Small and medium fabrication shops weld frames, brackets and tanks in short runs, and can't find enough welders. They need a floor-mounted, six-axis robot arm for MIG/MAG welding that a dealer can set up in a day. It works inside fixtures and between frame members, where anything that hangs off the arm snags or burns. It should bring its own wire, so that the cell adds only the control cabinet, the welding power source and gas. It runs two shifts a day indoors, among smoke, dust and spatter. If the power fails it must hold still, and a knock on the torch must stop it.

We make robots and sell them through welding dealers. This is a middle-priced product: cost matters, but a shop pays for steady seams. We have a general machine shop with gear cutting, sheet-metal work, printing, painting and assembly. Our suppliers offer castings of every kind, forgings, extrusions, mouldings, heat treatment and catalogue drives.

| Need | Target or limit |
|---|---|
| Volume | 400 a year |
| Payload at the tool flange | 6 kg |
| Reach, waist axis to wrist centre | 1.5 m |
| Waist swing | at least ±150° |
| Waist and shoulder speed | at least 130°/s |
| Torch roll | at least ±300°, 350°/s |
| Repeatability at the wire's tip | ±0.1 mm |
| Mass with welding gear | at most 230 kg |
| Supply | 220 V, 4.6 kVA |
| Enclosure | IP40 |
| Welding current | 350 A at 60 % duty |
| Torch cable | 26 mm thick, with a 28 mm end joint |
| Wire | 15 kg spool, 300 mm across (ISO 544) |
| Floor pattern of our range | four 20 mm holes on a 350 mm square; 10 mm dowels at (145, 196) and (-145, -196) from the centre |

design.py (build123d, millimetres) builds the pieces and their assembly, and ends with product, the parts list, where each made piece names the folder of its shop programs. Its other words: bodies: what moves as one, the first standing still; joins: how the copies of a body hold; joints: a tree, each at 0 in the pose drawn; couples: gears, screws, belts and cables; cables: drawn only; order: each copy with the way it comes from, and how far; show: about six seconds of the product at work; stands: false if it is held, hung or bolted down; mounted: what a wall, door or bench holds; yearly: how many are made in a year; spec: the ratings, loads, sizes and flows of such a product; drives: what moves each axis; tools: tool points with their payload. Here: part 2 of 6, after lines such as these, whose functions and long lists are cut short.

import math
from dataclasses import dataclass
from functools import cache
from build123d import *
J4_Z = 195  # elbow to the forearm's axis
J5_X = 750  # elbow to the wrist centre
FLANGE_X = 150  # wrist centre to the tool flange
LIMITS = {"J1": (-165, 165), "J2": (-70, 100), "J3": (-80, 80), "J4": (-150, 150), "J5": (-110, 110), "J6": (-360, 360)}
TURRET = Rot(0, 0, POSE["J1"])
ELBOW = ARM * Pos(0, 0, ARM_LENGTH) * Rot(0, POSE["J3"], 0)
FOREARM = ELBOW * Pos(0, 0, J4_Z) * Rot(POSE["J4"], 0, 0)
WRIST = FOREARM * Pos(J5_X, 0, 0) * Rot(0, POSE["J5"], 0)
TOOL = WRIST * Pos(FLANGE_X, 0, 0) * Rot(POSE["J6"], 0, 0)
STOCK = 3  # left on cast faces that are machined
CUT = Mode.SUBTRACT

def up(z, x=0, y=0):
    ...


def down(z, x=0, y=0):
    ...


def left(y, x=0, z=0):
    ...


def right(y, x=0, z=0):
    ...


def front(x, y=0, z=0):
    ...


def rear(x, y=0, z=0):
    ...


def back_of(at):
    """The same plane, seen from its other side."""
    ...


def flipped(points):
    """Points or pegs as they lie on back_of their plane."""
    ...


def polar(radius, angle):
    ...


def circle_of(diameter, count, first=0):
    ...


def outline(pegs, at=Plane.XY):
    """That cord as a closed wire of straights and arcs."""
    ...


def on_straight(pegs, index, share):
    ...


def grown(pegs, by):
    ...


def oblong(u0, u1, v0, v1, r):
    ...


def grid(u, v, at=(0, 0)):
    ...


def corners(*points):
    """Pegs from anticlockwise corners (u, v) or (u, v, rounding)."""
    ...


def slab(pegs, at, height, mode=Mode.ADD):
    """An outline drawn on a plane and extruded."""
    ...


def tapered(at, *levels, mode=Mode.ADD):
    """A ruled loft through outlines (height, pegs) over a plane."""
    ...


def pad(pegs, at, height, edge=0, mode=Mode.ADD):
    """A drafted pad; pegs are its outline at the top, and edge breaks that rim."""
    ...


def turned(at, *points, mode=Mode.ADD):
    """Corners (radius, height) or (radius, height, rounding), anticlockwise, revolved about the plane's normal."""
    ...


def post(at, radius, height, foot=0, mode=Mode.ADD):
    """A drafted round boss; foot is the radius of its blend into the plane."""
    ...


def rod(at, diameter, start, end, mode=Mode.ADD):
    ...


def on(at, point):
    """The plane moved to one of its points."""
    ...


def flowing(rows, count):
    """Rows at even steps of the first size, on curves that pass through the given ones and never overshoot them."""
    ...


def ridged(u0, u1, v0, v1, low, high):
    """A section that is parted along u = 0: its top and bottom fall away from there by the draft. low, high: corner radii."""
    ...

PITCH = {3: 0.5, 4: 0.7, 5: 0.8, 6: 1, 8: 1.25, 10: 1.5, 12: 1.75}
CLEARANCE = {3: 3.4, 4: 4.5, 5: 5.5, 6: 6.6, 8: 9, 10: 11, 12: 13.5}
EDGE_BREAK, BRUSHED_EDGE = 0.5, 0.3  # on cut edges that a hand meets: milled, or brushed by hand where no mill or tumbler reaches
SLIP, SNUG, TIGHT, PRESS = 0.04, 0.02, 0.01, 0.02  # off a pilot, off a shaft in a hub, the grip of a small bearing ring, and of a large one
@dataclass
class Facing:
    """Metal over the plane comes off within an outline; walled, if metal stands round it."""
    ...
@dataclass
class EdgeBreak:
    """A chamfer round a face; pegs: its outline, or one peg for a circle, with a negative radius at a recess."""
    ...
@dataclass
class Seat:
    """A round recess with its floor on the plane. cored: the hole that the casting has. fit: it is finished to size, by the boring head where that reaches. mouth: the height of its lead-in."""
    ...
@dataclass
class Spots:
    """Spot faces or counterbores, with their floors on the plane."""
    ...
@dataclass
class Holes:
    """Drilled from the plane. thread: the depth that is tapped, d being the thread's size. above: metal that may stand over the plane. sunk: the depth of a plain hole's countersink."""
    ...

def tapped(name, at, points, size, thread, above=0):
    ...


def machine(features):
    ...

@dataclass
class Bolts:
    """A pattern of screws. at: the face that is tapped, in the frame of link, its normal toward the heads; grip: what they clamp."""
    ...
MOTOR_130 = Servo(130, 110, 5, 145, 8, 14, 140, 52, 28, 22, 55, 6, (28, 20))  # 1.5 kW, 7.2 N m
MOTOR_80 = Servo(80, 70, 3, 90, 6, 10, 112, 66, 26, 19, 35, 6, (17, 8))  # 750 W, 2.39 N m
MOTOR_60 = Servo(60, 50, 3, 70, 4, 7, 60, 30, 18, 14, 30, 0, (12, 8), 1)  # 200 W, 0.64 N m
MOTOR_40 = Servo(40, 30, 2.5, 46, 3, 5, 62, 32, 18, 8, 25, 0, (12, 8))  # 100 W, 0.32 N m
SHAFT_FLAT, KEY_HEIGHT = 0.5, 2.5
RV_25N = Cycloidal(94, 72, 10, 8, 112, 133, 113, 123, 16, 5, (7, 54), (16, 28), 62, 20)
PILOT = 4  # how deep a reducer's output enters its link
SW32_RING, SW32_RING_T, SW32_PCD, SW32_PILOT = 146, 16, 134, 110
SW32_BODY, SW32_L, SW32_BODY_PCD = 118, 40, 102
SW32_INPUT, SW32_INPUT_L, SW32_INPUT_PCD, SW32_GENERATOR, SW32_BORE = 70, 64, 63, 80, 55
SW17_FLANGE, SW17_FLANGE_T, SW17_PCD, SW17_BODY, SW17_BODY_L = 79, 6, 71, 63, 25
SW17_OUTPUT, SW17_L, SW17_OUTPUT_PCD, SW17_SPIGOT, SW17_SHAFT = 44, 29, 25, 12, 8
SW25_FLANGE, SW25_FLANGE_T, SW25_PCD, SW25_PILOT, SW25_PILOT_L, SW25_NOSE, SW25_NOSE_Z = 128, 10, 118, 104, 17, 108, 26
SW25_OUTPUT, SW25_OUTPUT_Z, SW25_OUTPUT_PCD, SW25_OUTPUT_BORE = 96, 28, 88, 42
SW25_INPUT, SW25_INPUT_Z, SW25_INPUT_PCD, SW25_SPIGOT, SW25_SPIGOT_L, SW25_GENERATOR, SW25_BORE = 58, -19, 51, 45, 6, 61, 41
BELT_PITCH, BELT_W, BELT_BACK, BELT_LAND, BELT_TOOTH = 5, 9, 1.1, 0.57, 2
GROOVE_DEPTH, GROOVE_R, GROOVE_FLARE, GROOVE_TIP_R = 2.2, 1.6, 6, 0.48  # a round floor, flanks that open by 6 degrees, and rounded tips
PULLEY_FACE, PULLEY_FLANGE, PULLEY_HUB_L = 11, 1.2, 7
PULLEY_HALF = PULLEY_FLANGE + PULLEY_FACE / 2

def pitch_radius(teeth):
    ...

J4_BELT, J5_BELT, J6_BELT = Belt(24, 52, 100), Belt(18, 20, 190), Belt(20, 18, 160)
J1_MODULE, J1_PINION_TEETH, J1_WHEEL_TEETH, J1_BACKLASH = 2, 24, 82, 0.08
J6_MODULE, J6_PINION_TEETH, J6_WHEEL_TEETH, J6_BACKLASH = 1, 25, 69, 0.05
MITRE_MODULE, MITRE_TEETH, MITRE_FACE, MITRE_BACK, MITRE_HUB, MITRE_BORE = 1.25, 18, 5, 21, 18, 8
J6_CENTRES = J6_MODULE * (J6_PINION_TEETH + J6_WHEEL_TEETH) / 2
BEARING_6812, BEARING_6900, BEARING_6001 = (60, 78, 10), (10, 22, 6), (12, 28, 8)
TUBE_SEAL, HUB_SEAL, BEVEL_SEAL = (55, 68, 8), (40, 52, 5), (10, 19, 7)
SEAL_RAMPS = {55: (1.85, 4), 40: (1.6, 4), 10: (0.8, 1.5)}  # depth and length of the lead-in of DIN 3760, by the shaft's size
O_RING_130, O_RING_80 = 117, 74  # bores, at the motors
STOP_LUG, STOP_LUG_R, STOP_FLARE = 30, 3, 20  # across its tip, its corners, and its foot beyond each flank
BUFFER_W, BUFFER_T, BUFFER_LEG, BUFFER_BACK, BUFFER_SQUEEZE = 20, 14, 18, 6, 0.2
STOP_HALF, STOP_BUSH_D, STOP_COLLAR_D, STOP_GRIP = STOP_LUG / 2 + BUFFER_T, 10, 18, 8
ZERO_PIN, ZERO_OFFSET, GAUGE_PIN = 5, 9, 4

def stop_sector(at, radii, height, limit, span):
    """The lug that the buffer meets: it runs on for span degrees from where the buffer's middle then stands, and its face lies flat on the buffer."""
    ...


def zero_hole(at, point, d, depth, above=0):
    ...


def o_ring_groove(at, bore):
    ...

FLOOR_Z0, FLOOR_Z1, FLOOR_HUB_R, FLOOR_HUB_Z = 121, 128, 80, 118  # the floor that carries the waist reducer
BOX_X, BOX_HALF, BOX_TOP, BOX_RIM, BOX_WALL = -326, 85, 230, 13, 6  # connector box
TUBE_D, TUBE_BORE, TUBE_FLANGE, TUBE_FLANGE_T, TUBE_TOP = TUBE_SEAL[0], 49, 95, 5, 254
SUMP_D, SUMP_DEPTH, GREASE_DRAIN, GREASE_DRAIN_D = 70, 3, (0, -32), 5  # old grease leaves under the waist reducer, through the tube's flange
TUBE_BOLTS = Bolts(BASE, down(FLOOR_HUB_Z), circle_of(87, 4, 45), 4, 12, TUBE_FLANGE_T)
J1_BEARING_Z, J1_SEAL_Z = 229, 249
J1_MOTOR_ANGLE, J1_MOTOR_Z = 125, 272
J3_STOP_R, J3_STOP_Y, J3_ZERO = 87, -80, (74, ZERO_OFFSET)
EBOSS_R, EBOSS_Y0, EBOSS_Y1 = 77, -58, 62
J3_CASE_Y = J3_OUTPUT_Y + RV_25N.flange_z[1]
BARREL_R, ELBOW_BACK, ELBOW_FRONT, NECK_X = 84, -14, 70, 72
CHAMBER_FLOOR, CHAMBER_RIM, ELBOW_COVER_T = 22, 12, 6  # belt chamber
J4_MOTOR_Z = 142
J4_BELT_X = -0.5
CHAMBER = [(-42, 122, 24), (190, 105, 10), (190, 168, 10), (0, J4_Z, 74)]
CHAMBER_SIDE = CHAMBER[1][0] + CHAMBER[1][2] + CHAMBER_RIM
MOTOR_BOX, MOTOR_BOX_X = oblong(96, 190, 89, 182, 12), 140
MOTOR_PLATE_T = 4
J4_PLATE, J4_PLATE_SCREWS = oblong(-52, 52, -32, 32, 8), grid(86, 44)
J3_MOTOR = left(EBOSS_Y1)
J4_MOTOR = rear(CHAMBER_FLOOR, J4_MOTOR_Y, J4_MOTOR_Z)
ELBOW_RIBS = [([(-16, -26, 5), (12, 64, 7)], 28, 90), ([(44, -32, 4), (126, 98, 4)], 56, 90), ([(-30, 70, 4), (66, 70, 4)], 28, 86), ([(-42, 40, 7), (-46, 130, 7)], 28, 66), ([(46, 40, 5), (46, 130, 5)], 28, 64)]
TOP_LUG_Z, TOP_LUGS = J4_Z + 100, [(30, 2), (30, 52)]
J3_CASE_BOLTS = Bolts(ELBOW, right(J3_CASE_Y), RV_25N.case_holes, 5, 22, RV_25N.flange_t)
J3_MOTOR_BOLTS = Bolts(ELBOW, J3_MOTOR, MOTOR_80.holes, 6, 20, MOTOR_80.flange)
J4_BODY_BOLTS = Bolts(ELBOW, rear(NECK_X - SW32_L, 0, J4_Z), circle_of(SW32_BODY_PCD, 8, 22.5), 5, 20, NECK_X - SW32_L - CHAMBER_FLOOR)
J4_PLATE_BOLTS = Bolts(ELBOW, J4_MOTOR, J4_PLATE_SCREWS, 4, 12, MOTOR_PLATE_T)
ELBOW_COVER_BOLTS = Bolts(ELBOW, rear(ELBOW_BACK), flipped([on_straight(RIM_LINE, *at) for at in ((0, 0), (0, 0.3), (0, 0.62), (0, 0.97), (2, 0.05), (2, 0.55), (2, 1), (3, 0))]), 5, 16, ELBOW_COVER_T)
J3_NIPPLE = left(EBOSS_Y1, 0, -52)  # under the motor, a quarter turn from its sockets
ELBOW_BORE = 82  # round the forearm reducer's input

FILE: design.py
ELBOW_CUTS = [
    Seat("elbow reducer recess", J3_CASE_BOLTS.at, RV_25N.flange + 2, J3_CASE_Y - EBOSS_Y0 + 3, cored=RV_25N.pilot - 6),
    Seat("elbow reducer pilot", J3_CASE_BOLTS.at.offset(-29), RV_25N.pilot, 29, cored=RV_25N.pilot - 6, fit=True, mouth=29),
    zero_hole(right(EBOSS_Y0), J3_ZERO, ZERO_PIN, 10, 1),
    Facing("elbow motor face", J3_MOTOR, oblong(-42, 42, -42, 42, 8), STOCK + 3, walled=True),
    Seat("elbow motor pilot, in line with the reducer's", back_of(J3_MOTOR.offset(1)), MOTOR_80.pilot, 18, cored=MOTOR_80.pilot - 6, fit=True),
    Seat("elbow motor pilot", J3_MOTOR.offset(-8), MOTOR_80.pilot, 8, cored=MOTOR_80.pilot, mouth=8),
    o_ring_groove(J3_MOTOR, O_RING_80),
    J3_MOTOR_BOLTS.tapped("elbow motor"),
    Spots("nipple seat", J3_NIPPLE, [(0, 0)], 12, STOCK + 3),
    tapped("grease way", J3_NIPPLE, [(0, 0)], 6, 19),
    Seat("forearm reducer pilot", front(NECK_X - SW32_L, 0, J4_Z), SW32_BODY, PILOT, cored=ELBOW_BORE, fit=True, mouth=PILOT),
    Facing("cover face", rear(ELBOW_BACK), flipped(grown(CHAMBER, CHAMBER_RIM + 2)), STOCK + 1, walled=True),
    Facing("gate", rear(14), oblong(CHAMBER_SIDE, CHAMBER_SIDE + 28, -J4_MOTOR_Z - 42, 42 - J4_MOTOR_Z, 9), 14 - ELBOW_BACK, walled=True),
    Seat("screw face", J4_BODY_BOLTS.heads, SW32_BODY_PCD + 14, 3, cored=ELBOW_BORE),
    Facing("motor plate face", J4_MOTOR, grown(J4_PLATE, 3), 6, walled=True),
    J4_BODY_BOLTS.passing("forearm reducer screws"),
    ELBOW_COVER_BOLTS.tapped("cover"),
]
ELBOW_JIG_HOLES = [J3_CASE_BOLTS.tapped("elbow reducer"), J4_PLATE_BOLTS.tapped("motor plate"), tapped("fittings on the upper arm", up(TOP_LUG_Z - 0.7), TOP_LUGS, 8, 12, 0.5),
                   zero_hole(up(J4_Z + BARREL_R - 1), (ELBOW_FRONT - 10, 0), GAUGE_PIN, 5, 1)]


@cache
def elbow_body():
    with BuildPart() as elbow:
        turned(left(0), (0, EBOSS_Y0 - 2), (EBOSS_R + 3, EBOSS_Y0, 3), (EBOSS_R + 3, -30, 2), (EBOSS_R - 2, -28, 2), (EBOSS_R - 4, EBOSS_Y1 + 2, 12), (0, EBOSS_Y1 + 5))
        rim = grown(CHAMBER, CHAMBER_RIM)
        pad(rim, front(0), 36, 3)
        pad(flipped(grown(rim, 0.5)), rear(0), STOCK - ELBOW_BACK)
        post(front(1, 0, J4_Z), BARREL_R - 0.8, ELBOW_FRONT - 1)
        web = corners((-50, -10, 8), (54, -10, 8), (58, 160, 8), (-62, 160, 8))
        pad(web, front(0), 30, 3)
        pad(flipped(grown(web, 0.5)), rear(0), 10, 3)
        pad(corners((30, -36, 6), (50, -36, 6), (134, 104, 6), (30, 104, 6)), front(55), 7)  # gusset in front of the motor
        for rib, start, end in ELBOW_RIBS:
            pad(rib, front(start), end - start, 2)
        pad(MOTOR_BOX, front(30), MOTOR_BOX_X - 30, 5)
        nose = oblong(-40, -14, -106, -60, 6)
        pad(nose, front(0), 18, 3)
        pad(flipped(nose), rear(0), 18, 3)
        for limit in LIMITS["J3"]:  # elbow stops
            add(stop_sector(right(EBOSS_Y0 + 24), (RV_25N.flange / 2 + 3.5, J3_STOP_R - 1), EBOSS_Y0 + 25 - J3_STOP_Y + BUFFER_W / 2, limit, 60))
        for x, y in TOP_LUGS:
            pad(oblong(y - 15, y + 15, J4_Z + 50, TOP_LUG_Z - 1.2, 4), front(0), x + 16)
    return elbow.part


@cache
def elbow_rooms():
    with BuildPart() as rooms:
        recess, pilot, motor = RV_25N.flange / 2 - 2, RV_25N.pilot / 2 - STOCK, MOTOR_80.pilot / 2 - STOCK
        turned(left(0), (0, EBOSS_Y0 - 40), (recess, EBOSS_Y0 - 40), (recess, J3_CASE_Y - STOCK, 2), (pilot, J3_CASE_Y - STOCK), (pilot, -9), (pilot + 7, -4, 4), (pilot + 7, 46, 8), (motor, 46), (motor, EBOSS_Y1 + 12), (0, EBOSS_Y1 + 12))
        for point in J3_MOTOR_BOLTS.points:  # bosses keep the screws out of the grease
            post(on(right(46), point), 6, 4, mode=CUT)
        wall = NECK_X - SW32_L + PILOT
        turned(front(0, 0, J4_Z), (0, 10), (ELBOW_BORE / 2, 10), (ELBOW_BORE / 2, wall), (SW32_RING / 2 + 2, wall, 5), (SW32_RING / 2 + 3.5, ELBOW_FRONT + 8), (0, ELBOW_FRONT + 8))
        pad(grown(CHAMBER, -1), front(ELBOW_BACK - 10), CHAMBER_FLOOR - 2 - ELBOW_BACK + 10, 3)
        slab(oblong(108, 180, 95, 176, 6), front(10), 34)
        slab(grown(MOTOR_BOX, -6), front(40), MOTOR_BOX_X - 46)
    return rooms.part


def make_elbow_housing():
    with BuildPart() as elbow:
        add(elbow_body())
        add(elbow_rooms(), mode=CUT)
        machine(ELBOW_CUTS + ELBOW_JIG_HOLES)
    return elbow.part


# ---------------------------------------------------------------- forearm and its covers
NECK_R, NECK_BORE, FOREARM_WALL = 86, 58, 7
CHEEK_IN, CHEEK_FLOOR, CHEEK_OUT, BULB_R = 80, 89, 100, 54
# x, half width, underside, top, lower and upper corner radius
FOREARM_ROWS = [(90, 82, -82, 82, 78, 78), (150, 85, -68, 86, 66, 72), (215, 94, -36, 95, 36, 32), (290, 97, -13, 99, 26, 21), (420, 97, -14, 96, 24, 20),
                (540, 97, -21, 76, 17, 17), (660, 97, -32, 57, 13, 13), (745, 97, -38, 44, 12, 12)]
COVER_EDGE = [(246, 58, 22), (312, 42, 32), (640, -123, -100), (J5_X, 0, 49), (700, 125, -80), (392, -38, 120), (277, 58, 25)]
COVER_DEPTH, COVER_WALL, COVER_RIM, COVER_NOTCH_D = 21.5, 4.5, 9, 10.5
COVER_LEDGE = 1  # a cheek's face stands out so far round its cover
SCREW_LINE = grown(COVER_EDGE, -5)
COVER_SCREWS = [on_straight(SCREW_LINE, *at) for at in ((0, 0.6), (1, 0.4), (1, 0.92), (4, 0.12), (4, 1), (5, 0.9))] + [(J5_X + 44, 0)]
CHEEK_WELL = [(466, 20, 12), (626, 7, 12), (626, 25, 12), (466, 50, 12)]
WRIST_MOTOR_Z, BELT_Y = 50, 102


def wrist_motor(side, belt):
    """The seat of a motor's plate in a cheek; its x runs along the belt to the wrist."""
    run = math.sqrt(belt.centres ** 2 - WRIST_MOTOR_Z ** 2)
    return Plane((J5_X - run, side * CHEEK_FLOOR, WRIST_MOTOR_Z), (run, 0, -WRIST_MOTOR_Z), (0, side, 0))


J5_MOTOR, J6_MOTOR = wrist_motor(-1, J5_BELT), wrist_motor(1, J6_BELT)
# A wrist motor slides in to let its belt over the pulleys' flanges, which takes 7, and out to tension it; no screw lies under the belt
SLIDE_IN, SLIDE_OUT = 10, 2
PULLEY_ROOM_D, PULLEY_ROOM_DEPTH = 40, 11  # the left cover's screw boss beside the roll motor is milled back, clear of its pulley and belt
WRIST_PLATE = [(-54, -5, 8), (-16, -13, 8), (16, -13, 8), (40, 0, 8), (16, 13, 8), (-16, 13, 8), (-54, 5, 8)]
WRIST_POCKET = [(u + (SLIDE_IN if u > 0 else -SLIDE_OUT), v, r + 1) for u, v, r in WRIST_PLATE]
WRIST_PLATE_SCREWS, TENSION_HOLE = [(-45, -6), (39, 0), (-45, 6)], (-30, 0, 4)
MOTOR_WINDOW = corners((-38, -17, 3), (-24, -22, 4), (22 + SLIDE_IN, -22, 4), (22 + SLIDE_IN, 22, 4), (-24, 22, 4), (-38, 17, 3))
TUNNEL_HALF, TUNNEL_TOP, BRIDGE_FRONT = 34, 18, 436  # the torch cable's way under the bridge
BRIDGE_NOSE, BRIDGE_BROW = (470, 58), (424, 112)  # x and z of the slope that faces the wrist
PLAQUE_W, PLAQUE_H, PLAQUE_T, PLAQUE_UP = 116, 24, 2, 19  # a raised panel on that slope
BULKHEAD, BULKHEAD_T, GROMMET_D = front(246, 0, 56), 8, 30  # shuts the motor room off from the neck and the tunnel
MOTOR_ROOM_X = 268

J4_RING_BOLTS = Bolts(FOREARM, rear(NECK_X), circle_of(SW32_PCD, 12, 15), 4, 25, SW32_RING_T)
J5_CASE_BOLTS = Bolts(FOREARM, right(-CHEEK_FLOOR, J5_X), circle_of(SW17_PCD, 6), 4, 14, SW17_FLANGE_T)
J5_PLATE_BOLTS = Bolts(FOREARM, J5_MOTOR, WRIST_PLATE_SCREWS, 4, 12, MOTOR_PLATE_T)
J6_PLATE_BOLTS = Bolts(FOREARM, J6_MOTOR, WRIST_PLATE_SCREWS, 4, 12, MOTOR_PLATE_T)
J5_MOTOR_BOLTS = Bolts(FOREARM, back_of(J5_MOTOR), MOTOR_40.holes, 3, 10, MOTOR_40.flange)
J6_MOTOR_BOLTS = Bolts(FOREARM, back_of(J6_MOTOR), MOTOR_40.holes, 3, 10, MOTOR_40.flange)
RIGHT_COVER_BOLTS = Bolts(FOREARM, right(-CHEEK_OUT), COVER_SCREWS, 4, 16, 8)
LEFT_COVER_BOLTS = Bolts(FOREARM, left(CHEEK_OUT), flipped(COVER_SCREWS), 4, 16, 8)

FOREARM_CUTS = [
    Facing("reducer face", rear(NECK_X), oblong(-90, 90, -90, 90, 70)),
    EdgeBreak("neck", rear(NECK_X), [(0, 0, NECK_R)]),
    Seat("reducer pilot", rear(NECK_X + PILOT + 0.5), SW32_PILOT, PILOT + 0.5, cored=NECK_BORE, fit=True, mouth=PILOT + 0.5),
    J4_RING_BOLTS.tapped("reducer"),
    Facing("right cover face", right(-CHEEK_OUT), grown(COVER_EDGE, 4)),
    EdgeBreak("right cover face", right(-CHEEK_OUT), grown(COVER_EDGE, COVER_LEDGE)),
    Seat("wrist reducer face", J5_CASE_BOLTS.at, SW17_FLANGE + 1, CHEEK_OUT - CHEEK_FLOOR),
    Seat("wrist reducer pilot", right(1 - CHEEK_IN, J5_X), SW17_BODY, CHEEK_FLOOR - CHEEK_IN + 1, fit=True, mouth=CHEEK_FLOOR - CHEEK_IN + 1),
    Facing("right motor plate face", J5_MOTOR, WRIST_POCKET, CHEEK_OUT - CHEEK_FLOOR, walled=True),
    J5_CASE_BOLTS.tapped("wrist reducer", 11),
    J5_PLATE_BOLTS.tapped("right motor plate", 11),
    RIGHT_COVER_BOLTS.tapped("right cover"),
    Facing("left cover face", left(CHEEK_OUT), flipped(grown(COVER_EDGE, 4))),
    EdgeBreak("left cover face", left(CHEEK_OUT), flipped(grown(COVER_EDGE, COVER_LEDGE))),
    Seat("bearing face", left(CHEEK_FLOOR, J5_X), SW17_FLANGE + 2, CHEEK_OUT - CHEEK_FLOOR),
    Seat("trunnion bearing", left(CHEEK_IN - 1, J5_X), BEARING_6812[1] - PRESS, CHEEK_FLOOR - CHEEK_IN + 1, fit=True, mouth=CHEEK_FLOOR - CHEEK_IN + 1),
    Facing("left motor plate face", J6_MOTOR, WRIST_POCKET, CHEEK_OUT - CHEEK_FLOOR, walled=True),
    J6_PLATE_BOLTS.tapped("left motor plate", 11),
    LEFT_COVER_BOLTS.tapped("left cover"),
    zero_hole(up(NECK_R), (NECK_X + 12, 0), GAUGE_PIN, 7),
    zero_hole(down(-BULB_R), (J5_X, CHEEK_FLOOR), GAUGE_PIN, 7),
]


def forearm_loft(wall=0, start=FOREARM_ROWS[0][0], end=FOREARM_ROWS[-1][0]):
    rows = [row for row in flowing(FOREARM_ROWS, 22) if start <= row[0] <= end]
    loft([Face(outline(ridged(wall - w, w - wall, z0 + wall, z1 - wall, low - wall, high - wall), front(x))) for x, w, z0, z1, low, high in rows])


@cache
def forearm_body():
    with BuildPart() as arm:
        forearm_loft()
        turned(front(0), (0, NECK_X - STOCK - 2), (NECK_R, NECK_X - STOCK), (NECK_R, 100, 3), (0, 103))
        turned(left(0, J5_X), (0, -98.5), (BULB_R - 0.5, -98.5, 3), (BULB_R + 2, 0), (BULB_R - 0.5, 98.5, 3), (0, 98.5))
        for side, edge in ((right(0), COVER_EDGE), (left(0), flipped(COVER_EDGE))):
            pad(grown(edge, COVER_LEDGE), side, CHEEK_OUT + STOCK)
            tapered(side.offset(CHEEK_FLOOR + 2), (0, grown(edge, -COVER_RIM - 2.5)), (2, grown(edge, -COVER_RIM - 0.5)), (14, grown(edge, -COVER_RIM)), mode=CUT)
            pad(flipped(CHEEK_WELL) if edge is COVER_EDGE else CHEEK_WELL, back_of(side.offset(CHEEK_FLOOR + 3)), 19, 4, mode=CUT)
    return arm.part


@cache
def fork_gap():
    def waist(top, ridge, bottom):
        half = [(80, bottom - 40), (75, bottom), (57, ridge, 8), (84, top), (88, top + 40)]
        return corners(*half, *[(-y, *rest) for y, *rest in half[::-1]])

    with BuildPart() as gap:
        tapered(front(0), (420, waist(100, 62, -18)), (690, waist(54, 16, -37)))
        slab(corners((400, -90), (BRIDGE_FRONT, -90), (BRIDGE_FRONT, 14), (*BRIDGE_NOSE, 5), BRIDGE_BROW, (BRIDGE_BROW[0], 150), (400, 150)), right(100), 200, CUT)
        nose, brow = [Vector(x, 0, z) for x, z in (BRIDGE_NOSE, BRIDGE_BROW)]
        slope = Plane(nose, (0, 1, 0), Vector(0, 1, 0).cross(brow - nose))
        pad(oblong(-PLAQUE_W / 2, PLAQUE_W / 2, PLAQUE_UP - PLAQUE_H / 2, PLAQUE_UP + PLAQUE_H / 2, 3), slope.offset(-1), PLAQUE_T + 1, 1, CUT)
        turned(left(0, J5_X), (0, -CHEEK_IN), (92, -CHEEK_IN, 8), (128, -54), (128, 54), (92, CHEEK_IN, 8), (0, CHEEK_IN))
    return gap.part


@cache
def forearm_rooms():
    """The hollow neck, the tunnel and the motor room"""
    with BuildPart() as rooms:
        forearm_loft(FOREARM_WALL + 1, 90, BULKHEAD.origin.X + 1)
        rod(front(0), NECK_BORE, NECK_X - 12, 100)
        slab(oblong(-TUNNEL_HALF, TUNNEL_HALF, -50, TUNNEL_TOP, 16), front(225), BRIDGE_FRONT + 14 - 225)
        slab(corners((-82, -2, 5), (-TUNNEL_HALF - 7, -2, 5), (-TUNNEL_HALF - 7, TUNNEL_TOP + 7, 20), (TUNNEL_HALF + 7, TUNNEL_TOP + 7, 20), (TUNNEL_HALF + 7, -2, 5), (82, -2, 5), (82, 86, 8), (-82, 86, 8)), front(MOTOR_ROOM_X), BRIDGE_FRONT - 8 - MOTOR_ROOM_X)
        slab(oblong(-50, 50, TUNNEL_TOP + 12, 82, 12), front(BULKHEAD.origin.X + BULKHEAD_T), 20)
        rod(BULKHEAD, GROMMET_D, -1, BULKHEAD_T + 1)
        for motor in (J5_MOTOR, J6_MOTOR):
            slab(MOTOR_WINDOW, motor.offset(-20), 24)
        slab(oblong(0, 22 + SLIDE_IN, -21.5, 21.5, 4), J6_MOTOR.offset(-MOTOR_40.stator - MOTOR_40.brake - MOTOR_40.encoder - 4), 100)
    return rooms.part


def make_forearm():
    with BuildPart() as arm:
        add(forearm_body())
        add(fork_gap(), mode=CUT)
        add(forearm_rooms(), mode=CUT)
        machine(FOREARM_CUTS)
    return arm.part


def cover_cuts(hand):
    """hand: 1 for the right cover, -1 for the left. Its rim lies on z = 0."""
    same = lambda points: points if hand > 0 else flipped(points)
    grip = RIGHT_COVER_BOLTS.grip
    pulley_room = Seat("room for the pulley", down(PULLEY_ROOM_DEPTH, J6_MOTOR.origin.X, -WRIST_MOTOR_Z), PULLEY_ROOM_D, PULLEY_ROOM_DEPTH + 1, cored=PULLEY_ROOM_D - 2 * STOCK)
    return [Facing("rim", down(0), flipped(same(grown(COVER_EDGE, 3))), 5),
            *([pulley_room] if hand < 0 else []),
            EdgeBreak("rim", down(0), flipped(same(COVER_EDGE))),
            Holes("screws", down(0), flipped(same(COVER_SCREWS)), CLEARANCE[4], grip + 2),
            Spots("screw seats", up(grip), same(COVER_SCREWS), COVER_NOTCH_D, COVER_DEPTH - grip + 1)]


@cache
def cover_body(hand):
    edge = COVER_EDGE if hand > 0 else flipped(COVER_EDGE)
    with BuildPart() as hollow:
        depth = COVER_DEPTH - COVER_WALL
        tapered(up(0), (-3, grown(edge, 0.5 - COVER_WALL)), (11, grown(edge, -COVER_WALL - 0.2)), (depth - 1.5, grown(edge, -COVER_WALL - 2.5)), (depth, grown(edge, -COVER_WALL - 8)))
        for point in COVER_SCREWS if hand > 0 else flipped(COVER_SCREWS):
            post(on(down(COVER_DEPTH), (point[0], -point[1])), 8.2, COVER_DEPTH + 6, mode=CUT)
    with BuildPart() as cover:
        tapered(up(0), (-2, grown(edge, -0.1)), (0, edge), (12, grown(edge, -0.4)), (19, grown(edge, -3.5)), (COVER_DEPTH, grown(edge, -10)))
        add(hollow.part, mode=CUT)
        pad(flipped(grown(edge, -16)), down(COVER_DEPTH + 1), 1.6, mode=CUT)  # sunk panel
        rod(down(COVER_DEPTH, J5_X), 54, 0, 1)  # with a round boss over the wrist's axis
    return cover.part


def make_side_cover(hand):
    with BuildPart() as cover:
        add(cover_body(hand))
        machine(cover_cuts(hand))
        on_notch = lambda p: any(math.isclose(math.hypot(p.X - u, p.Y - hand * v), COVER_NOTCH_D / 2, abs_tol=0.01) for u, v in COVER_SCREWS)
        notches = [face for face in cover.faces().filter_by(GeomType.CYLINDER) if on_notch(face.center())]
        skin = [edge for face in cover.faces() if face not in notches for edge in face.edges()]
        chamfer([edge for face in notches for edge in face.edges() if edge in skin and edge.center().Z > RIGHT_COVER_BOLTS.grip + 1], BRUSHED_EDGE)
    return cover.part


def make_right_cover():
    return make_side_cover(1)


def make_left_cover():
    return make_side_cover(-1)


# ---------------------------------------------------------------- wrist body
WRIST_R, WRIST_X0, WRIST_X1, WRIST_CORE = 68, 74, 112, 38
WRIST_BOSS_R, WRIST_BOSS_Y0, WRIST_BOSS_Y1 = 50, -77, -48
J5_OUTPUT_Y = SW17_L - CHEEK_FLOOR
TRUNNION_Y, TRUNNION_PILOT, TRUNNION_PILOT_L, TRUNNION_HEAD, TRUNNION_L = 78, 36, 9, 65, 17
SHAFT_ARM_X, SHAFT_ARM_Y0, SHAFT_ARM_Y1, SHAFT_ARM_HALF = -38, 27, 69, 25
GEAR_ROOM_X, GEAR_ROOM_D, HUB_SEAL_X, REDUCER_X = 81, 80, 76, WRIST_X1 - SW25_PILOT_L - 0.5
PINION_BEARINGS_X, PINION_ROOM_D = (MITRE_BACK + 1, 72), 28.5  # the reducer's flange shuts that room with a land to spare
J5_OUTPUT_BOLTS = Bolts(WRIST, left(J5_OUTPUT_Y), circle_of(SW17_OUTPUT_PCD, 6), 5, 14, 7)
TRUNNION_BOLTS = Bolts(WRIST, left(TRUNNION_Y), circle_of(48, 4, 45), 4, 20, 12)
J6_CASE_BOLTS = Bolts(WRIST, front(WRIST_X1), circle_of(SW25_PCD, 8, 22.5), 4, 20, SW25_FLANGE_T)
PINION_SHAFT = front(0, J6_CENTRES)

WRIST_CUTS = [
    Facing("reducer face", front(WRIST_X1), oblong(-72, 72, -72, 72, 60)),
    Seat("roll reducer pilot", front(REDUCER_X), SW25_PILOT, WRIST_X1 - REDUCER_X, cored=WRIST_CORE, fit=True, mouth=WRIST_X1 - REDUCER_X),
    Seat("gear room", front(GEAR_ROOM_X), GEAR_ROOM_D, REDUCER_X - GEAR_ROOM_X, cored=WRIST_CORE),
    Seat("hub seal", front(HUB_SEAL_X), HUB_SEAL[1], GEAR_ROOM_X - HUB_SEAL_X, cored=WRIST_CORE, fit=True, mouth=GEAR_ROOM_X - HUB_SEAL_X),
    Seat("cable way", front(WRIST_X0 - 4), HUB_SEAL[0] + 2, HUB_SEAL_X - WRIST_X0 + 4, cored=WRIST_CORE),
    Seat("pinion shaft bearings", PINION_SHAFT.offset(PINION_BEARINGS_X[0]), BEARING_6001[1] + SNUG, WRIST_X1 - PINION_BEARINGS_X[0], fit=True),  # the front one is set in retaining compound
    Spots("mitre gear room", PINION_SHAFT.offset(4), [(0, 0)], 25, PINION_BEARINGS_X[0] - 4),
    Spots("pinion room", PINION_SHAFT.offset(GEAR_ROOM_X), [(0, 0)], PINION_ROOM_D, WRIST_X1 - GEAR_ROOM_X),
    J6_CASE_BOLTS.tapped("roll reducer"),
    Facing("trunnion face", left(TRUNNION_Y), oblong(-36, 36, -36, 36, 30)),
    Seat("trunnion pilot", left(SHAFT_ARM_Y0 - 2), TRUNNION_PILOT, TRUNNION_Y - SHAFT_ARM_Y0 + 2, fit=True, mouth=TRUNNION_Y - SHAFT_ARM_Y0 + 2),
    TRUNNION_BOLTS.tapped("trunnion"),
    Holes("reducer pilot, in line with the trunnion's", left(WRIST_BOSS_Y1 + 2), [(0, 0)], SW17_SPIGOT, WRIST_BOSS_Y1 - J5_OUTPUT_Y + 4, reamed=True),
    J5_OUTPUT_BOLTS.spots("reducer screw seats", 10, WRIST_BOSS_Y1 - J5_OUTPUT_Y - 4),
    Facing("boss face", right(WRIST_BOSS_Y0), oblong(-54, 54, -54, 54, 44)),
    Seat("room for the reducer", right(J5_OUTPUT_Y - 2.5), SW17_BODY + 3, J5_OUTPUT_Y - 2.5 - WRIST_BOSS_Y0),
    Seat("seat of the reducer's output", right(J5_OUTPUT_Y), SW17_OUTPUT + 1, 2.5, mouth=2.5),
    J5_OUTPUT_BOLTS.passing_from_below("reducer screws", 1),
]
# Grease goes in at one plug and out at the other, in the gear room and in the mitre gears' room
WRIST_PORTS = [*((Plane(((GEAR_ROOM_X + REDUCER_X) / 2, *polar(WRIST_R - 1, angle)), (1, 0, 0), (0, *polar(1, angle))), WRIST_R - GEAR_ROOM_D / 2) for angle in (45, 270)), (down(-30, 0, J6_CENTRES), 13), (rear(-37, J6_CENTRES), 20)]
SPACER_SCREW, SPACER_SCREW_L, SPACER_SEAT = 6, 10, down(-SHAFT_ARM_HALF, 51, J6_CENTRES)  # holds the pinion's shaft in its bore by the spacer
WRIST_JIG_HOLES = [*(Holes("grease port", seat, [(0, 0)], 8, depth + 2, 10, above=2) for seat, depth in WRIST_PORTS), Holes("spacer screw", SPACER_SEAT, [(0, 0)], SPACER_SCREW, 16, 13.5),
                   zero_hole(down(-WRIST_BOSS_R), (0, -J5_OUTPUT_Y), GAUGE_PIN, 7), zero_hole(down(-WRIST_R), (WRIST_X1 - 8, 0), GAUGE_PIN, 7)]

@cache
def wrist_body():
    with BuildPart() as wrist:
        turned(front(0), (0, WRIST_X0 - 2), (WRIST_R, WRIST_X0, 7), (WRIST_R, WRIST_X1 + STOCK - 1), (0, WRIST_X1 + STOCK + 1))
        turned(left(0), (0, 40), (31, 41), (32, TRUNNION_Y + STOCK - 1), (0, TRUNNION_Y + STOCK))
        turned(right(0), (0, -WRIST_BOSS_Y1 - 1.5), (WRIST_BOSS_R, -WRIST_BOSS_Y1, 6), (WRIST_BOSS_R, STOCK - WRIST_BOSS_Y0 - 1), (0, STOCK - WRIST_BOSS_Y0 + 1))
        for plan, half, edge in ((oblong(SHAFT_ARM_X, 86, SHAFT_ARM_Y0 + 0.7, SHAFT_ARM_Y1 - 0.7, 13), SHAFT_ARM_HALF, 11), (oblong(20, 86, -67, -49, 6), 28, 5)):
            arc = [(half - edge * (1 - math.sin(t)), grown(plan, -edge * (1 - math.cos(t)))) for t in (0, 0.4, 0.8, 1.2, math.pi / 2)]
            tapered(up(0), *[(-z, pegs) for z, pegs in arc[::-1]], (0, grown(plan, 0.7)), *arc)
    return wrist.part


@cache
def wrist_rooms():
    with BuildPart() as rooms:
        turned(front(0), (0, WRIST_X0 - 8), (WRIST_CORE / 2, WRIST_X0 - 8), (WRIST_CORE / 2, GEAR_ROOM_X + STOCK), (J6_CENTRES - 14, GEAR_ROOM_X + STOCK), (J6_CENTRES - 14, WRIST_X1 + 8), (0, WRIST_X1 + 8))
        rod(PINION_SHAFT, 20, 0, WRIST_X1 + 8)
        rod(left(0), TRUNNION_PILOT - 2 * STOCK, SHAFT_ARM_Y0 - 6, TRUNNION_Y + 8)
        rod(right(0), SW17_BODY - STOCK, 5.5 - J5_OUTPUT_Y, 8 - WRIST_BOSS_Y0)
    return rooms.part


def make_wrist_body():
    with BuildPart() as wrist:
        add(wrist_body())
        add(wrist_rooms(), mode=CUT)
        machine(WRIST_CUTS + WRIST_JIG_HOLES)
    return wrist.part


# ---------------------------------------------------------------- turned pieces
@dataclass
class Turned:
    """Steps (diameter, from, to) along z, outside and inside; edge breaks the corners that stand out. ramp: the end, -1 or 1, that has a lead-in for a seal. bells: the radii of the bore's lower and upper mouth."""
    outside: list
    inside: list = ()
    edge: float = 0.5
    ramp: int = 0
    bells: tuple = ()

    def contour(self, inner=False):
        """Corners (radius, z) from the lower end to the upper one; a step between two fits is a ramp."""
        steps, way, points = self.inside if inner else self.outside, -1 if inner else 1, []
        for k, (d, start, end) in enumerate(steps):
            for z, other, along in ((start, k - 1, 1), (end, k + 1, -1)):
                step = way * (d - steps[other][0]) / 2 if 0 <= other < len(steps) else math.inf
                edge = self.edge if step > 2 * self.edge and end - start > 2.5 * self.edge else 0
                points += [(d / 2 - way * edge, z), (d / 2, z + along * edge)][::along] if edge else [(d / 2, z + along * (-0.2 < step < 0))]
        if self.ramp and not inner:
            (_, end), (r, _), *rest = points[::-self.ramp]
            depth, length = SEAL_RAMPS[round(2 * r)]
            points = [(r - depth, end), (r, end - self.ramp * length), *rest][::-self.ramp]
        if self.bells and inner:
            (d, start, end), (low, high) = steps[0], self.bells
            points = [(d / 2 + low, start), (d / 2, start + low), (d / 2, end - high), (d / 2 + high, end)]
        return points

    def revolve(self):
        bore = self.contour(True) if self.inside else [(0, self.outside[0][1]), (0, self.outside[-1][2])]
        if self.bells:
            d, *ends = self.inside[0]
            bore = [(d / 2, z, radius) for z, radius in zip(ends, self.bells)]
        turned(up(0), *self.contour(), *bore[::-1])


def involute_teeth(module, teeth, backlash, steps=5):
    """One flank (radius, half angle of the tooth), from the root to the tip; 20 degrees."""
    pitch, pressure = module * teeth / 2, math.radians(20)
    base, root = pitch * math.cos(pressure), pitch - 1.25 * module
    half = lambda r: (math.pi * module / 2 - backlash) / (2 * pitch) + math.tan(pressure) - pressure - math.sqrt((r / base) ** 2 - 1) + math.acos(base / r)
    low = max(base, root + 0.35 * module)
    radii = [low + (pitch + module - 0.02 - low) * (k / steps) ** 1.5 for k in range(steps + 1)]
    return [(root + 0.04 * module, half(low) + 0.2 * module / root), (root + 0.25 * module, half(low) + 0.02 * module / root)] + [(r, half(r)) for r in radii]


def cut_teeth(module, teeth, backlash, start, end):
    """Leaves a spur gear's teeth, one of them on +x."""
    flank, edges = involute_teeth(module, teeth, backlash), []
    side = lambda k, way: [Vector(*polar(r, 360 * k / teeth + way * math.degrees(a)), start) for r, a in flank]
    for k in range(teeth):
        rising, falling, following = side(k, -1), side(k, 1), side(k + 1, -1)
        edges += [Edge.make_spline(rising[2:]), Edge.make_line(rising[-1], falling[-1]), Edge.make_spline(falling[:1:-1]), Edge.make_line(falling[2], falling[1]),
                  Edge.make_spline([falling[1], falling[0], following[0], following[1]]), Edge.make_line(following[1], following[2])]
    add(Solid.extrude(Face(Wire.make_circle(module * (teeth / 2 + 3), up(start)), [Wire(edges)]), (0, 0, end - start)), mode=CUT, clean=False)


def groove_pegs(teeth):
    """An HTD 5M groove on +x: the rounded tip before it, its floor, and the tip after it."""
    rim = pitch_radius(teeth) - BELT_LAND
    floor, tip, flare = rim - GROOVE_DEPTH + GROOVE_R, rim - GROOVE_TIP_R, math.radians(GROOVE_FLARE)
    angle = GROOVE_FLARE + math.degrees(math.asin((GROOVE_R + GROOVE_TIP_R - floor * math.sin(flare)) / tip))
    return [(*polar(tip, -angle), GROOVE_TIP_R), (floor, 0, -GROOVE_R), (*polar(tip, angle), GROOVE_TIP_R)]


def cut_grooves(teeth, start, end):
    pegs = [(*tuple(Vector(u, v).rotate(Axis.Z, 360 * k / teeth))[:2], r) for k in range(teeth) for u, v, r in groove_pegs(teeth)]
    add(Solid.extrude(Face(Wire.make_circle(pitch_radius(teeth) + 5, up(start)), [outline(pegs, up(start))]), (0, 0, end - start)), mode=CUT, clean=False)


def shaft_flat(name, d, start, end):
    return Facing(name, front(d / 2 - SHAFT_FLAT), oblong(-d, d, start, end, 2.5), SHAFT_FLAT + 0.3)


def keyway(motor, start, end):
    slab(corners(*grid(motor.shaft + 2 * KEY_HEIGHT + 0.6, motor.key + SNUG, (0, 0))[1:3], (0, motor.key / 2 + SNUG / 2), (0, -motor.key / 2 - SNUG / 2)), up(start), end - start, CUT)


# Cable liners: the flange's seat is z = 0
WAIST_TUBE = Turned([(TUBE_FLANGE, -TUBE_FLANGE_T, 0), (TUBE_D, 0, TUBE_TOP - FLOOR_HUB_Z)], [(TUBE_BORE, -TUBE_FLANGE_T, TUBE_TOP - FLOOR_HUB_Z)], 0.3, 1)
TUBE_LAND = (TUBE_D, J1_SEAL_Z - FLOOR_HUB_Z - 14, TUBE_TOP - FLOOR_HUB_Z - SEAL_RAMPS[TUBE_D][1])  # hardened and ground for the seal
# The waist's liner is pressed in from above: its bell mouth covers the tube's rim, and its rounded lower lip stands out under the tube's flange
WAIST_BORE, BELL_D, BELL_H, BELL_R, LIP_R, LINER_GRIP_L, LINER_PRESS, LINER_PLAY = 45, 57, 6, 5, 1.2, 20, 0.1, 0.2
LINER_Z0, LINER_Z1 = -TUBE_FLANGE_T - 3, TUBE_TOP - FLOOR_HUB_Z
WAIST_LINER = Turned([(TUBE_BORE - LINER_PLAY, LINER_Z0, LINER_Z1 - LINER_GRIP_L), (TUBE_BORE + LINER_PRESS, LINER_Z1 - LINER_GRIP_L, LINER_Z1), (BELL_D, LINER_Z1, LINER_Z1 + BELL_H)],
                     [(WAIST_BORE, LINER_Z0, LINER_Z1 + BELL_H)], 0.4, bells=(LIP_R, BELL_R))
SLEEVE_D, SLEEVE_BORE, SLEEVE_L, SLEEVE_FLANGE = SW32_BORE - 1, 50, 120, 76
SLEEVE_GAP = 1  # the sleeve is centred in the cover; beyond it, it stands so far clear of the turning pulley and wave generator
FOREARM_SLEEVE = Turned([(SLEEVE_FLANGE, -TUBE_FLANGE_T, 0), (SLEEVE_D, 0, ELBOW_COVER_T), (SW32_BORE - 2 * SLEEVE_GAP, ELBOW_COVER_T, SLEEVE_L)], [(SLEEVE_BORE, -TUBE_FLANGE_T, SLEEVE_L)], 0.4, bells=(3, 1))
# The torch cable runs in a guide tube, and the wrist motors' leads wind round that tube inside the sleeve
GUIDE_D, GUIDE_WALL, GUIDE_X, GUIDE_FLANGE_T = 35, 1.5, (-42, 180), 4
ELBOW_COVER = rear(ELBOW_BACK - ELBOW_COVER_T)
SLEEVE_BOLTS = Bolts(ELBOW, rear(ELBOW_BACK - ELBOW_COVER_T, 0, J4_Z), circle_of(66, 3, 90), 4, 14, TUBE_FLANGE_T + GUIDE_FLANGE_T)


def liner_holes(bolts):
    return [Holes("screws", down(-TUBE_FLANGE_T), bolts.points, CLEARANCE[bolts.size], TUBE_FLANGE_T + 0.2)]


WAIST_TUBE_HOLES = [*liner_holes(TUBE_BOLTS), Holes("grease drain", down(-TUBE_FLANGE_T), flipped([GREASE_DRAIN]), 8, TUBE_FLANGE_T + 5, TUBE_FLANGE_T + 2.5)]


def make_waist_tube():
    with BuildPart() as tube:
        WAIST_TUBE.revolve()
        machine(WAIST_TUBE_HOLES)
    return tube.part


def make_waist_liner():
    with BuildPart() as liner:
        WAIST_LINER.revolve()
    return liner.part


def make_guide_tube():
    with BuildPart() as tube:
        rod(up(0), GUIDE_D, *GUIDE_X)
        rod(up(0), GUIDE_D - 2 * GUIDE_WALL, *GUIDE_X, CUT)
    return tube.part


def make_forearm_sleeve():
    with BuildPart() as sleeve:
        FOREARM_SLEEVE.revolve()
        machine(liner_holes(SLEEVE_BOLTS))
    return sleeve.part


STOP_BUSH = Turned([(STOP_BUSH_D, 0, BUFFER_BACK - BUFFER_SQUEEZE), (STOP_COLLAR_D, BUFFER_BACK - BUFFER_SQUEEZE, STOP_GRIP)], [(CLEARANCE[6], 0, STOP_GRIP)], 0.3)


def make_stop_bush():
    with BuildPart() as bush:
        STOP_BUSH.revolve()
    return bush.part


# Waist gears
WHEEL_Z, WHEEL_T, WHEEL_BORE = 216, 12, 70
WAIST_WHEEL = Turned([(J1_MODULE * (J1_WHEEL_TEETH + 2), 0, WHEEL_T)], [(WHEEL_BORE, 0, WHEEL_T)])
WHEEL_BOLTS = Bolts(TURRET * Rot(0, 0, J1_MOTOR_ANGLE), up(WHEEL_Z), circle_of(86, 6), 5, 12, 6)
WHEEL_GREASE_HOLES = circle_of(128, 6, 30)
WHEEL_HOLES = [Holes("screws", up(WHEEL_T), WHEEL_BOLTS.points, CLEARANCE[5], WHEEL_T + 0.2), Holes("grease holes", up(WHEEL_T), WHEEL_GREASE_HOLES, 9, WHEEL_T + 0.2)]
WHEEL_CUTS = [Spots("screw heads", up(WHEEL_BOLTS.grip), WHEEL_BOLTS.points, 10, WHEEL_T - WHEEL_BOLTS.grip)]
SHOULDER_Z = 2  # a motor's shaft has its shoulder so far beyond the pilot
PINION_Z = MOTOR_130.pilot_h + SHOULDER_Z
PINION_L, PINION_FACE, PINION_HUB = MOTOR_130.shaft_l - PINION_Z + 0.5, 14, 36
WAIST_PINION = Turned([(PINION_HUB, 0, PINION_L - PINION_FACE), (J1_MODULE * (J1_PINION_TEETH + 2), PINION_L - PINION_FACE, PINION_L)], [(MOTOR_130.shaft, 0, PINION_L)])
END_WASHER_T = 4
END_WASHER = Turned([(30, 0, END_WASHER_T)], [(CLEARANCE[6], 0, END_WASHER_T)])


def make_waist_wheel():
    with BuildPart() as wheel:
        WAIST_WHEEL.revolve()
        machine(WHEEL_HOLES + WHEEL_CUTS)
        cut_teeth(J1_MODULE, J1_WHEEL_TEETH, J1_BACKLASH, 0, WHEEL_T)
    return wheel.part


def make_waist_pinion():
    with BuildPart() as pinion:
        WAIST_PINION.revolve()
        keyway(MOTOR_130, 0, PINION_L)
        cut_teeth(J1_MODULE, J1_PINION_TEETH, J1_BACKLASH, PINION_L - PINION_FACE, PINION_L)
    return pinion.part


def make_end_washer():
    with BuildPart() as washer:
        END_WASHER.revolve()
    return washer.part


# The hollow pulley of the forearm's reducer: the belt's middle is z = 0
J4_RIM = round(2 * (pitch_radius(J4_BELT.driven) - BELT_LAND), 1)
J4_PULLEY_SEAT = J4_BELT_X - (NECK_X - SW32_INPUT_L)
HOLLOW_PULLEY = Turned([(J4_RIM + 5, J4_PULLEY_SEAT - 2, -PULLEY_FACE / 2), (J4_RIM, -PULLEY_FACE / 2, PULLEY_FACE / 2)], [(SW32_INPUT, J4_PULLEY_SEAT - 2, J4_PULLEY_SEAT), (SW32_BORE, J4_PULLEY_SEAT, PULLEY_FACE / 2)], 0.3)
PULLEY_SCREWS = circle_of(SW32_INPUT_PCD, 6)
HOLLOW_PULLEY_HOLES = [Holes("screws", up(PULLEY_FACE / 2), PULLEY_SCREWS, CLEARANCE[3], PULLEY_FACE / 2 - J4_PULLEY_SEAT + 0.2)]


def make_hollow_pulley():
    with BuildPart() as pulley:
        HOLLOW_PULLEY.revolve()
        cut_grooves(J4_BELT.driven, -PULLEY_FACE / 2, PULLEY_FACE / 2)
        machine(HOLLOW_PULLEY_HOLES)
    return pulley.part


# The torch roll's train; z is the wrist's y for trunnion and bevel shaft, and its x for the others
# Its gears lie ahead of the strain wave unit, which divides their 35 minutes of play by 30; at the motor's peak the belt pulls 60 N, and the mitre gears' teeth bear 90 N.
TRUNNION_Y0, TRUNNION_Y1 = TRUNNION_Y - TRUNNION_PILOT_L, TRUNNION_Y + TRUNNION_L
MITRE_Y, COLLAR_L = J6_CENTRES + MITRE_BACK, 2
BEVEL_BEARINGS_Y = (MITRE_Y + COLLAR_L, TRUNNION_Y1 - BEARING_6900[2])
# A lip seal between the bevel shaft's bearings shuts the mitre gears' grease in. The bearings, of clearance C3, are tight on the shaft, and slide into their seats with retaining compound.
BEVEL_SEAT, BEVEL_SEAL_Y = BEARING_6900[1] + SNUG, BEVEL_BEARINGS_Y[1] - 3  # the seal's back
TRUNNION = Turned([(TRUNNION_PILOT - SNUG, TRUNNION_Y0, TRUNNION_Y), (TRUNNION_HEAD, TRUNNION_Y, TRUNNION_Y + 2), (BEARING_6812[0] + TIGHT, TRUNNION_Y + 2, TRUNNION_Y1)],
                  [(BEVEL_SEAT, TRUNNION_Y0, BEVEL_BEARINGS_Y[0] + BEARING_6900[2]), (BEVEL_SEAL[1], BEVEL_BEARINGS_Y[0] + BEARING_6900[2], BEVEL_SEAL_Y), (15, BEVEL_SEAL_Y, BEVEL_SEAL_Y + 2),
                   (BEVEL_SEAL[1], BEVEL_SEAL_Y + 2, BEVEL_BEARINGS_Y[1]), (BEVEL_SEAT, BEVEL_BEARINGS_Y[1], TRUNNION_Y1)])
TRUNNION_HOLES = [Holes("screws", up(TRUNNION_Y1), TRUNNION_BOLTS.points, CLEARANCE[4], TRUNNION_L + 0.2), Spots("screw heads", up(TRUNNION_Y + TRUNNION_BOLTS.grip), TRUNNION_BOLTS.points, 8, TRUNNION_L - TRUNNION_BOLTS.grip)]
MITRE_SEAT_L, MITRE_PIN = 11, 4  # the gear's seat on its shaft; its pin, from its back
PIN_D, PIN_L = 3, 16  # ISO 8752


def pin_hole(name, d, z):
    return Holes(name, front(d / 2, 0, z), [(0, 0)], PIN_D, d + 0.5)


BELT_SHAFT_END, PULLEY_SCREW = BELT_Y + PULLEY_HALF + PULLEY_HUB_L, PULLEY_HALF + PULLEY_HUB_L / 2
BEVEL_SHAFT = Turned([(MITRE_BORE - SNUG, MITRE_Y - MITRE_SEAT_L, MITRE_Y), (13, MITRE_Y, BEVEL_BEARINGS_Y[0]), (BEARING_6900[0] + TIGHT, BEVEL_BEARINGS_Y[0], TRUNNION_Y1), (BEARING_6900[0] - SNUG, TRUNNION_Y1, BELT_SHAFT_END)], edge=0.3, ramp=1)
BEVEL_LAND = (BEVEL_SEAL[0], BEVEL_SEAL_Y - BEVEL_SEAL[2] - 2, BEVEL_SEAL_Y)  # hardened and ground for the seal
BEVEL_SHAFT_HOLES = [pin_hole("mitre gear", MITRE_BORE, MITRE_Y - MITRE_PIN), pin_hole("pulley", BEARING_6900[0], BELT_Y + PULLEY_SCREW)]
WHEEL_X = (WRIST_X1 + SW25_INPUT_Z - 8, WRIST_X1 + SW25_INPUT_Z)
TEETH_X = (WHEEL_X[0] - 1, WHEEL_X[1] + 1)
PINION_NECK_X = PINION_BEARINGS_X[1] + BEARING_6001[2]
ROLL_PINION = Turned([(MITRE_BORE - SNUG, MITRE_BACK - MITRE_SEAT_L, PINION_BEARINGS_X[0]), (BEARING_6001[0] + TIGHT, PINION_BEARINGS_X[0], PINION_NECK_X), (15, PINION_NECK_X, TEETH_X[0]), (J6_MODULE * (J6_PINION_TEETH + 2), *TEETH_X)], edge=0.3)
ROLL_PINION_HOLES = [pin_hole("mitre gear", MITRE_BORE, MITRE_BACK - MITRE_PIN)]
SPACER_X = (PINION_BEARINGS_X[0] + BEARING_6001[2], PINION_BEARINGS_X[1])
BEARING_SPACER = Turned([(BEARING_6001[1] - 0.2, *SPACER_X)], [(23, *SPACER_X)])
ROLL_WHEEL = Turned([(J6_MODULE * (J6_WHEEL_TEETH + 2), *WHEEL_X)], [(SW25_SPIGOT, *WHEEL_X)], 0.3)
ROLL_WHEEL_SCREWS = circle_of(SW25_INPUT_PCD, 6)
ROLL_WHEEL_HOLES = [Holes("screws", up(WHEEL_X[1]), ROLL_WHEEL_SCREWS, CLEARANCE[3], WHEEL_X[1] - WHEEL_X[0] + 0.2)]
# The tool flange: pilot 80 h7, six M5 on a circle of 68 and a dowel of 4. Its tube goes through the reducer's bore and runs in the seal
FLANGE_D, FLANGE_PILOT, FLANGE_PILOT_L, HOLLOW_BORE, OUTPUT_X = 100, 80, 1.5, 35.2, WRIST_X1 + SW25_OUTPUT_Z
HOLLOW_X, RIM_X = WRIST_X0 - 2, FLANGE_X - FLANGE_PILOT_L
LINER_START, LINER_BORE, LINER_COLLAR, LINER_COLLAR_T = HOLLOW_X - FLANGE_X - 2, 32, 50, 6  # the liner keeps the cable off the flange's steel; the tool face is z = 0
TOOL_FLANGE = Turned([(HUB_SEAL[0], HOLLOW_X, OUTPUT_X - 4), (SW25_OUTPUT_BORE - SNUG, OUTPUT_X - 4, OUTPUT_X), (FLANGE_D, OUTPUT_X, RIM_X), (FLANGE_PILOT - SNUG, RIM_X, FLANGE_X)],
                     [(HOLLOW_BORE, HOLLOW_X, FLANGE_X - LINER_COLLAR_T), (LINER_COLLAR + LINER_PLAY, FLANGE_X - LINER_COLLAR_T, FLANGE_X)], 0.3, -1)
FLANGE_LAND = (HUB_SEAL[0], HOLLOW_X + SEAL_RAMPS[HUB_SEAL[0]][1], GEAR_ROOM_X + 6)  # hardened and ground for the seal
FLANGE_BOLTS = Bolts(TOOL, front(OUTPUT_X - FLANGE_X), circle_of(SW25_OUTPUT_PCD, 8, 22.5), 4, 10, 4)
MOUNT_X, MOUNT_STEP, MOUNT_END, MOUNT_D, MOUNT_BORE, MOUNT_PILOT = 22, 46, 84, 92, 46, 52
# Both rings of screws clamp steel on steel: the flange's go through headed sleeves, and the mount's into headed inserts that are pressed in from behind. Each is tightened to 5 N m.
# The heads hold the laminate, where the torch's 10 N m put about 2 MPa on it, and the two sides' metal stays some 5 mm apart
BUSH_D, BUSH_HEAD, BUSH_HEAD_T, BUSH_ROOM, SLEEVE_GRIP, INSERT_L, INSERT_KNURL = 8, 11, 2, 11.5, 10, 12, 0.08
TOOL_PCD = 68
INSULATOR_BOLTS = Bolts(TOOL, front(0), circle_of(TOOL_PCD, 6, 30), 5, 20, SLEEVE_GRIP + BUSH_HEAD_T)
MOUNT_BOLTS = Bolts(TOOL, front(MOUNT_X), circle_of(TOOL_PCD, 6), 5, 20, 8)
TOOL_DOWEL, TOOL_DOWEL_D, TOOL_DOWEL_L = [polar(TOOL_PCD / 2, 17)], 4, 10
TOOL_FLANGE_HOLES = [Holes("screws", up(RIM_X), FLANGE_BOLTS.points, CLEARANCE[4], RIM_X - OUTPUT_X + 0.2), Spots("screw heads", up(OUTPUT_X + FLANGE_BOLTS.grip), FLANGE_BOLTS.points, 7.5, FLANGE_X - OUTPUT_X - FLANGE_BOLTS.grip),
                     tapped("tool", up(FLANGE_X), INSULATOR_BOLTS.points, 5, FLANGE_X - OUTPUT_X + 2), Holes("dowel", up(FLANGE_X), TOOL_DOWEL, TOOL_DOWEL_D, 7, reamed=True)]
FLANGE_ZERO = [zero_hole(right(-FLANGE_D / 2, 0, FLANGE_X - 5.5), (0, 0), GAUGE_PIN, 7)]
WRIST_LINER = Turned([(HOLLOW_BORE - LINER_PLAY, LINER_START, -LINER_COLLAR_T), (LINER_COLLAR, -LINER_COLLAR_T, -0.1)], [(LINER_BORE, LINER_START, -0.1)], 0.3, bells=(1, BELL_R + 1))
INSULATOR = Turned([(88, 0.2 - FLANGE_PILOT_L, MOUNT_X)], [(FLANGE_PILOT, 0.2 - FLANGE_PILOT_L, 0), (MOUNT_BORE, 0, MOUNT_X - 3), (MOUNT_PILOT, MOUNT_X - 3, MOUNT_X)])
INSULATOR_HOLES = [Spots("sleeves' heads", up(SLEEVE_GRIP), INSULATOR_BOLTS.points, BUSH_ROOM, MOUNT_X - SLEEVE_GRIP), Holes("sleeves", up(SLEEVE_GRIP), INSULATOR_BOLTS.points, BUSH_D + 0.1, SLEEVE_GRIP + 0.2),
                   Spots("inserts' heads", down(MOUNT_X - INSERT_L), flipped(MOUNT_BOLTS.points), BUSH_ROOM, MOUNT_X - INSERT_L), Holes("inserts", up(MOUNT_X), MOUNT_BOLTS.points, BUSH_D, INSERT_L + 1.5, reamed=True),
                   Holes("dowel", down(0), flipped(TOOL_DOWEL), TOOL_DOWEL_D + 0.1, 6)]


def make_trunnion():
    with BuildPart() as trunnion:
        TRUNNION.revolve()
        machine(TRUNNION_HOLES)
    return trunnion.part


def make_bevel_shaft():
    with BuildPart() as shaft:
        BEVEL_SHAFT.revolve()
        machine(BEVEL_SHAFT_HOLES)
    return shaft.part


def make_roll_pinion():
    with BuildPart() as pinion:
        ROLL_PINION.revolve()
        machine(ROLL_PINION_HOLES)
        cut_teeth(J6_MODULE, J6_PINION_TEETH, J6_BACKLASH, *TEETH_X)
    return pinion.part


def make_bearing_spacer():
    with BuildPart() as spacer:
        BEARING_SPACER.revolve()
    return spacer.part


def make_roll_wheel():
    with BuildPart() as wheel:
        ROLL_WHEEL.revolve()
        machine(ROLL_WHEEL_HOLES)
        cut_teeth(J6_MODULE, J6_WHEEL_TEETH, J6_BACKLASH, *WHEEL_X)
    return wheel.part


def make_tool_flange():
    with BuildPart() as flange:
        TOOL_FLANGE.revolve()
        machine(TOOL_FLANGE_HOLES + FLANGE_ZERO)
    return flange.part


def make_wrist_liner():
    with BuildPart() as liner:
        WRIST_LINER.revolve()
    return liner.part


def make_insulator():
    with BuildPart() as insulator:
        INSULATOR.revolve()
        machine(INSULATOR_HOLES)
    return insulator.part


# ---------------------------------------------------------------- plates and brackets
@dataclass
class Plate:
    """A laser-cut flat on z = 0: its outline, round holes (u, v, diameter), slots (u, v, width, travel) and what is drilled after."""
    t: float
    pegs: list
    holes: list = ()
    slots: list = ()
    drilled: list = ()

    @property
    def slot_pegs(self):
        return [[(u - travel / 2, v, width / 2), (u + travel / 2, v, width / 2)] for u, v, width, travel in self.slots]

    def extrude(self, at=Plane.XY):
        slab(self.pegs, at, self.t)
        for u, v, d in self.holes:
            rod(on(at, (u, v)), d, 0, self.t, CUT)
        for pegs in self.slot_pegs:
            slab(pegs, at, self.t, CUT)
        machine(self.drilled)


def sized(points, d, *more):
    return [(u, v, d, *more) for u, v in points]


def tapped_through(name, t, points, size):
    return Holes(name, up(t), points, size, t + 4 * PITCH[size], t + 2 * PITCH[size])


def motor_plate(pegs, motor, screws, inward, outward, *holes):
    """It slides in its slots, toward +u to slacken the belt"""
    slots = [(u + (outward - inward) / 2, v, CLEARANCE[4], inward + outward) for u, v in screws]
    return Plate(MOTOR_PLATE_T, pegs, [(0, 0, motor.pilot + 0.3), *holes], slots, [tapped_through("motor", MOTOR_PLATE_T, motor.holes, motor.screw)])


FOREARM_MOTOR_PLATE = motor_plate(J4_PLATE, MOTOR_60, J4_PLATE_SCREWS, SLIDE_OUT, SLIDE_OUT)
WRIST_MOTOR_PLATE = motor_plate(WRIST_PLATE, MOTOR_40, WRIST_PLATE_SCREWS, SLIDE_IN, SLIDE_OUT, TENSION_HOLE)  # a spring balance is hooked in the hole

# The buffer of an end stop: the lug's tip is u = 0
BUFFER_HALF = [(BUFFER_BACK, STOP_HALF, 3), (-BUFFER_LEG, STOP_HALF, 2), (-BUFFER_LEG, STOP_LUG / 2, 2), (0, STOP_LUG / 2, STOP_LUG_R)]
STOP_BUFFER = Plate(BUFFER_W, corners(*flipped(BUFFER_HALF), *BUFFER_HALF), drilled=[Holes("bush", front(BUFFER_BACK, 0, BUFFER_W / 2), [(0, 0)], STOP_BUSH_D - 0.3, BUFFER_BACK + 1)])

# The guide tube is welded into the floor of a slot, which lets the leads in beside it
GUIDE_SLOT = GUIDE_D / 2 + 0.1
GUIDE_FLANGE = Plate(GUIDE_FLANGE_T, [(GUIDE_SLOT + 4, -29, 4), (0, 0, SLEEVE_FLANGE / 2), (-GUIDE_SLOT - 4, -29, 4), (0, 0, -GUIDE_SLOT)], sized(SLEEVE_BOLTS.points, CLEARANCE[4]))


@dataclass(frozen=True)
class Connector:
    """A box-mounting receptacle of MIL-DTL-5015 and its plug; at: its place on the connector plate."""
    at: tuple
    thread: float
    flange: float
    holes: float
    screw: int
    barrel: float
    plug: float

    @property
    def screws(self):
        return grid(self.holes, self.holes, self.at)


# The connector plate; its u is the base's y, and its v points down
PANEL, PANEL_INSIDE = rear(BOX_X), front(BOX_X)
POWER = Connector((42, -188), 50.8, 57.2, 44.45, 4, 47.6, 56)  # shell 32
SIGNAL = Connector((42, -122), 44.45, 50.8, 39.7, 3, 41.3, 50)  # shell 28, so that neither plug goes on the other socket
CONNECTOR_FLANGE_T, CONNECTOR_PITCH = 3, 1.41
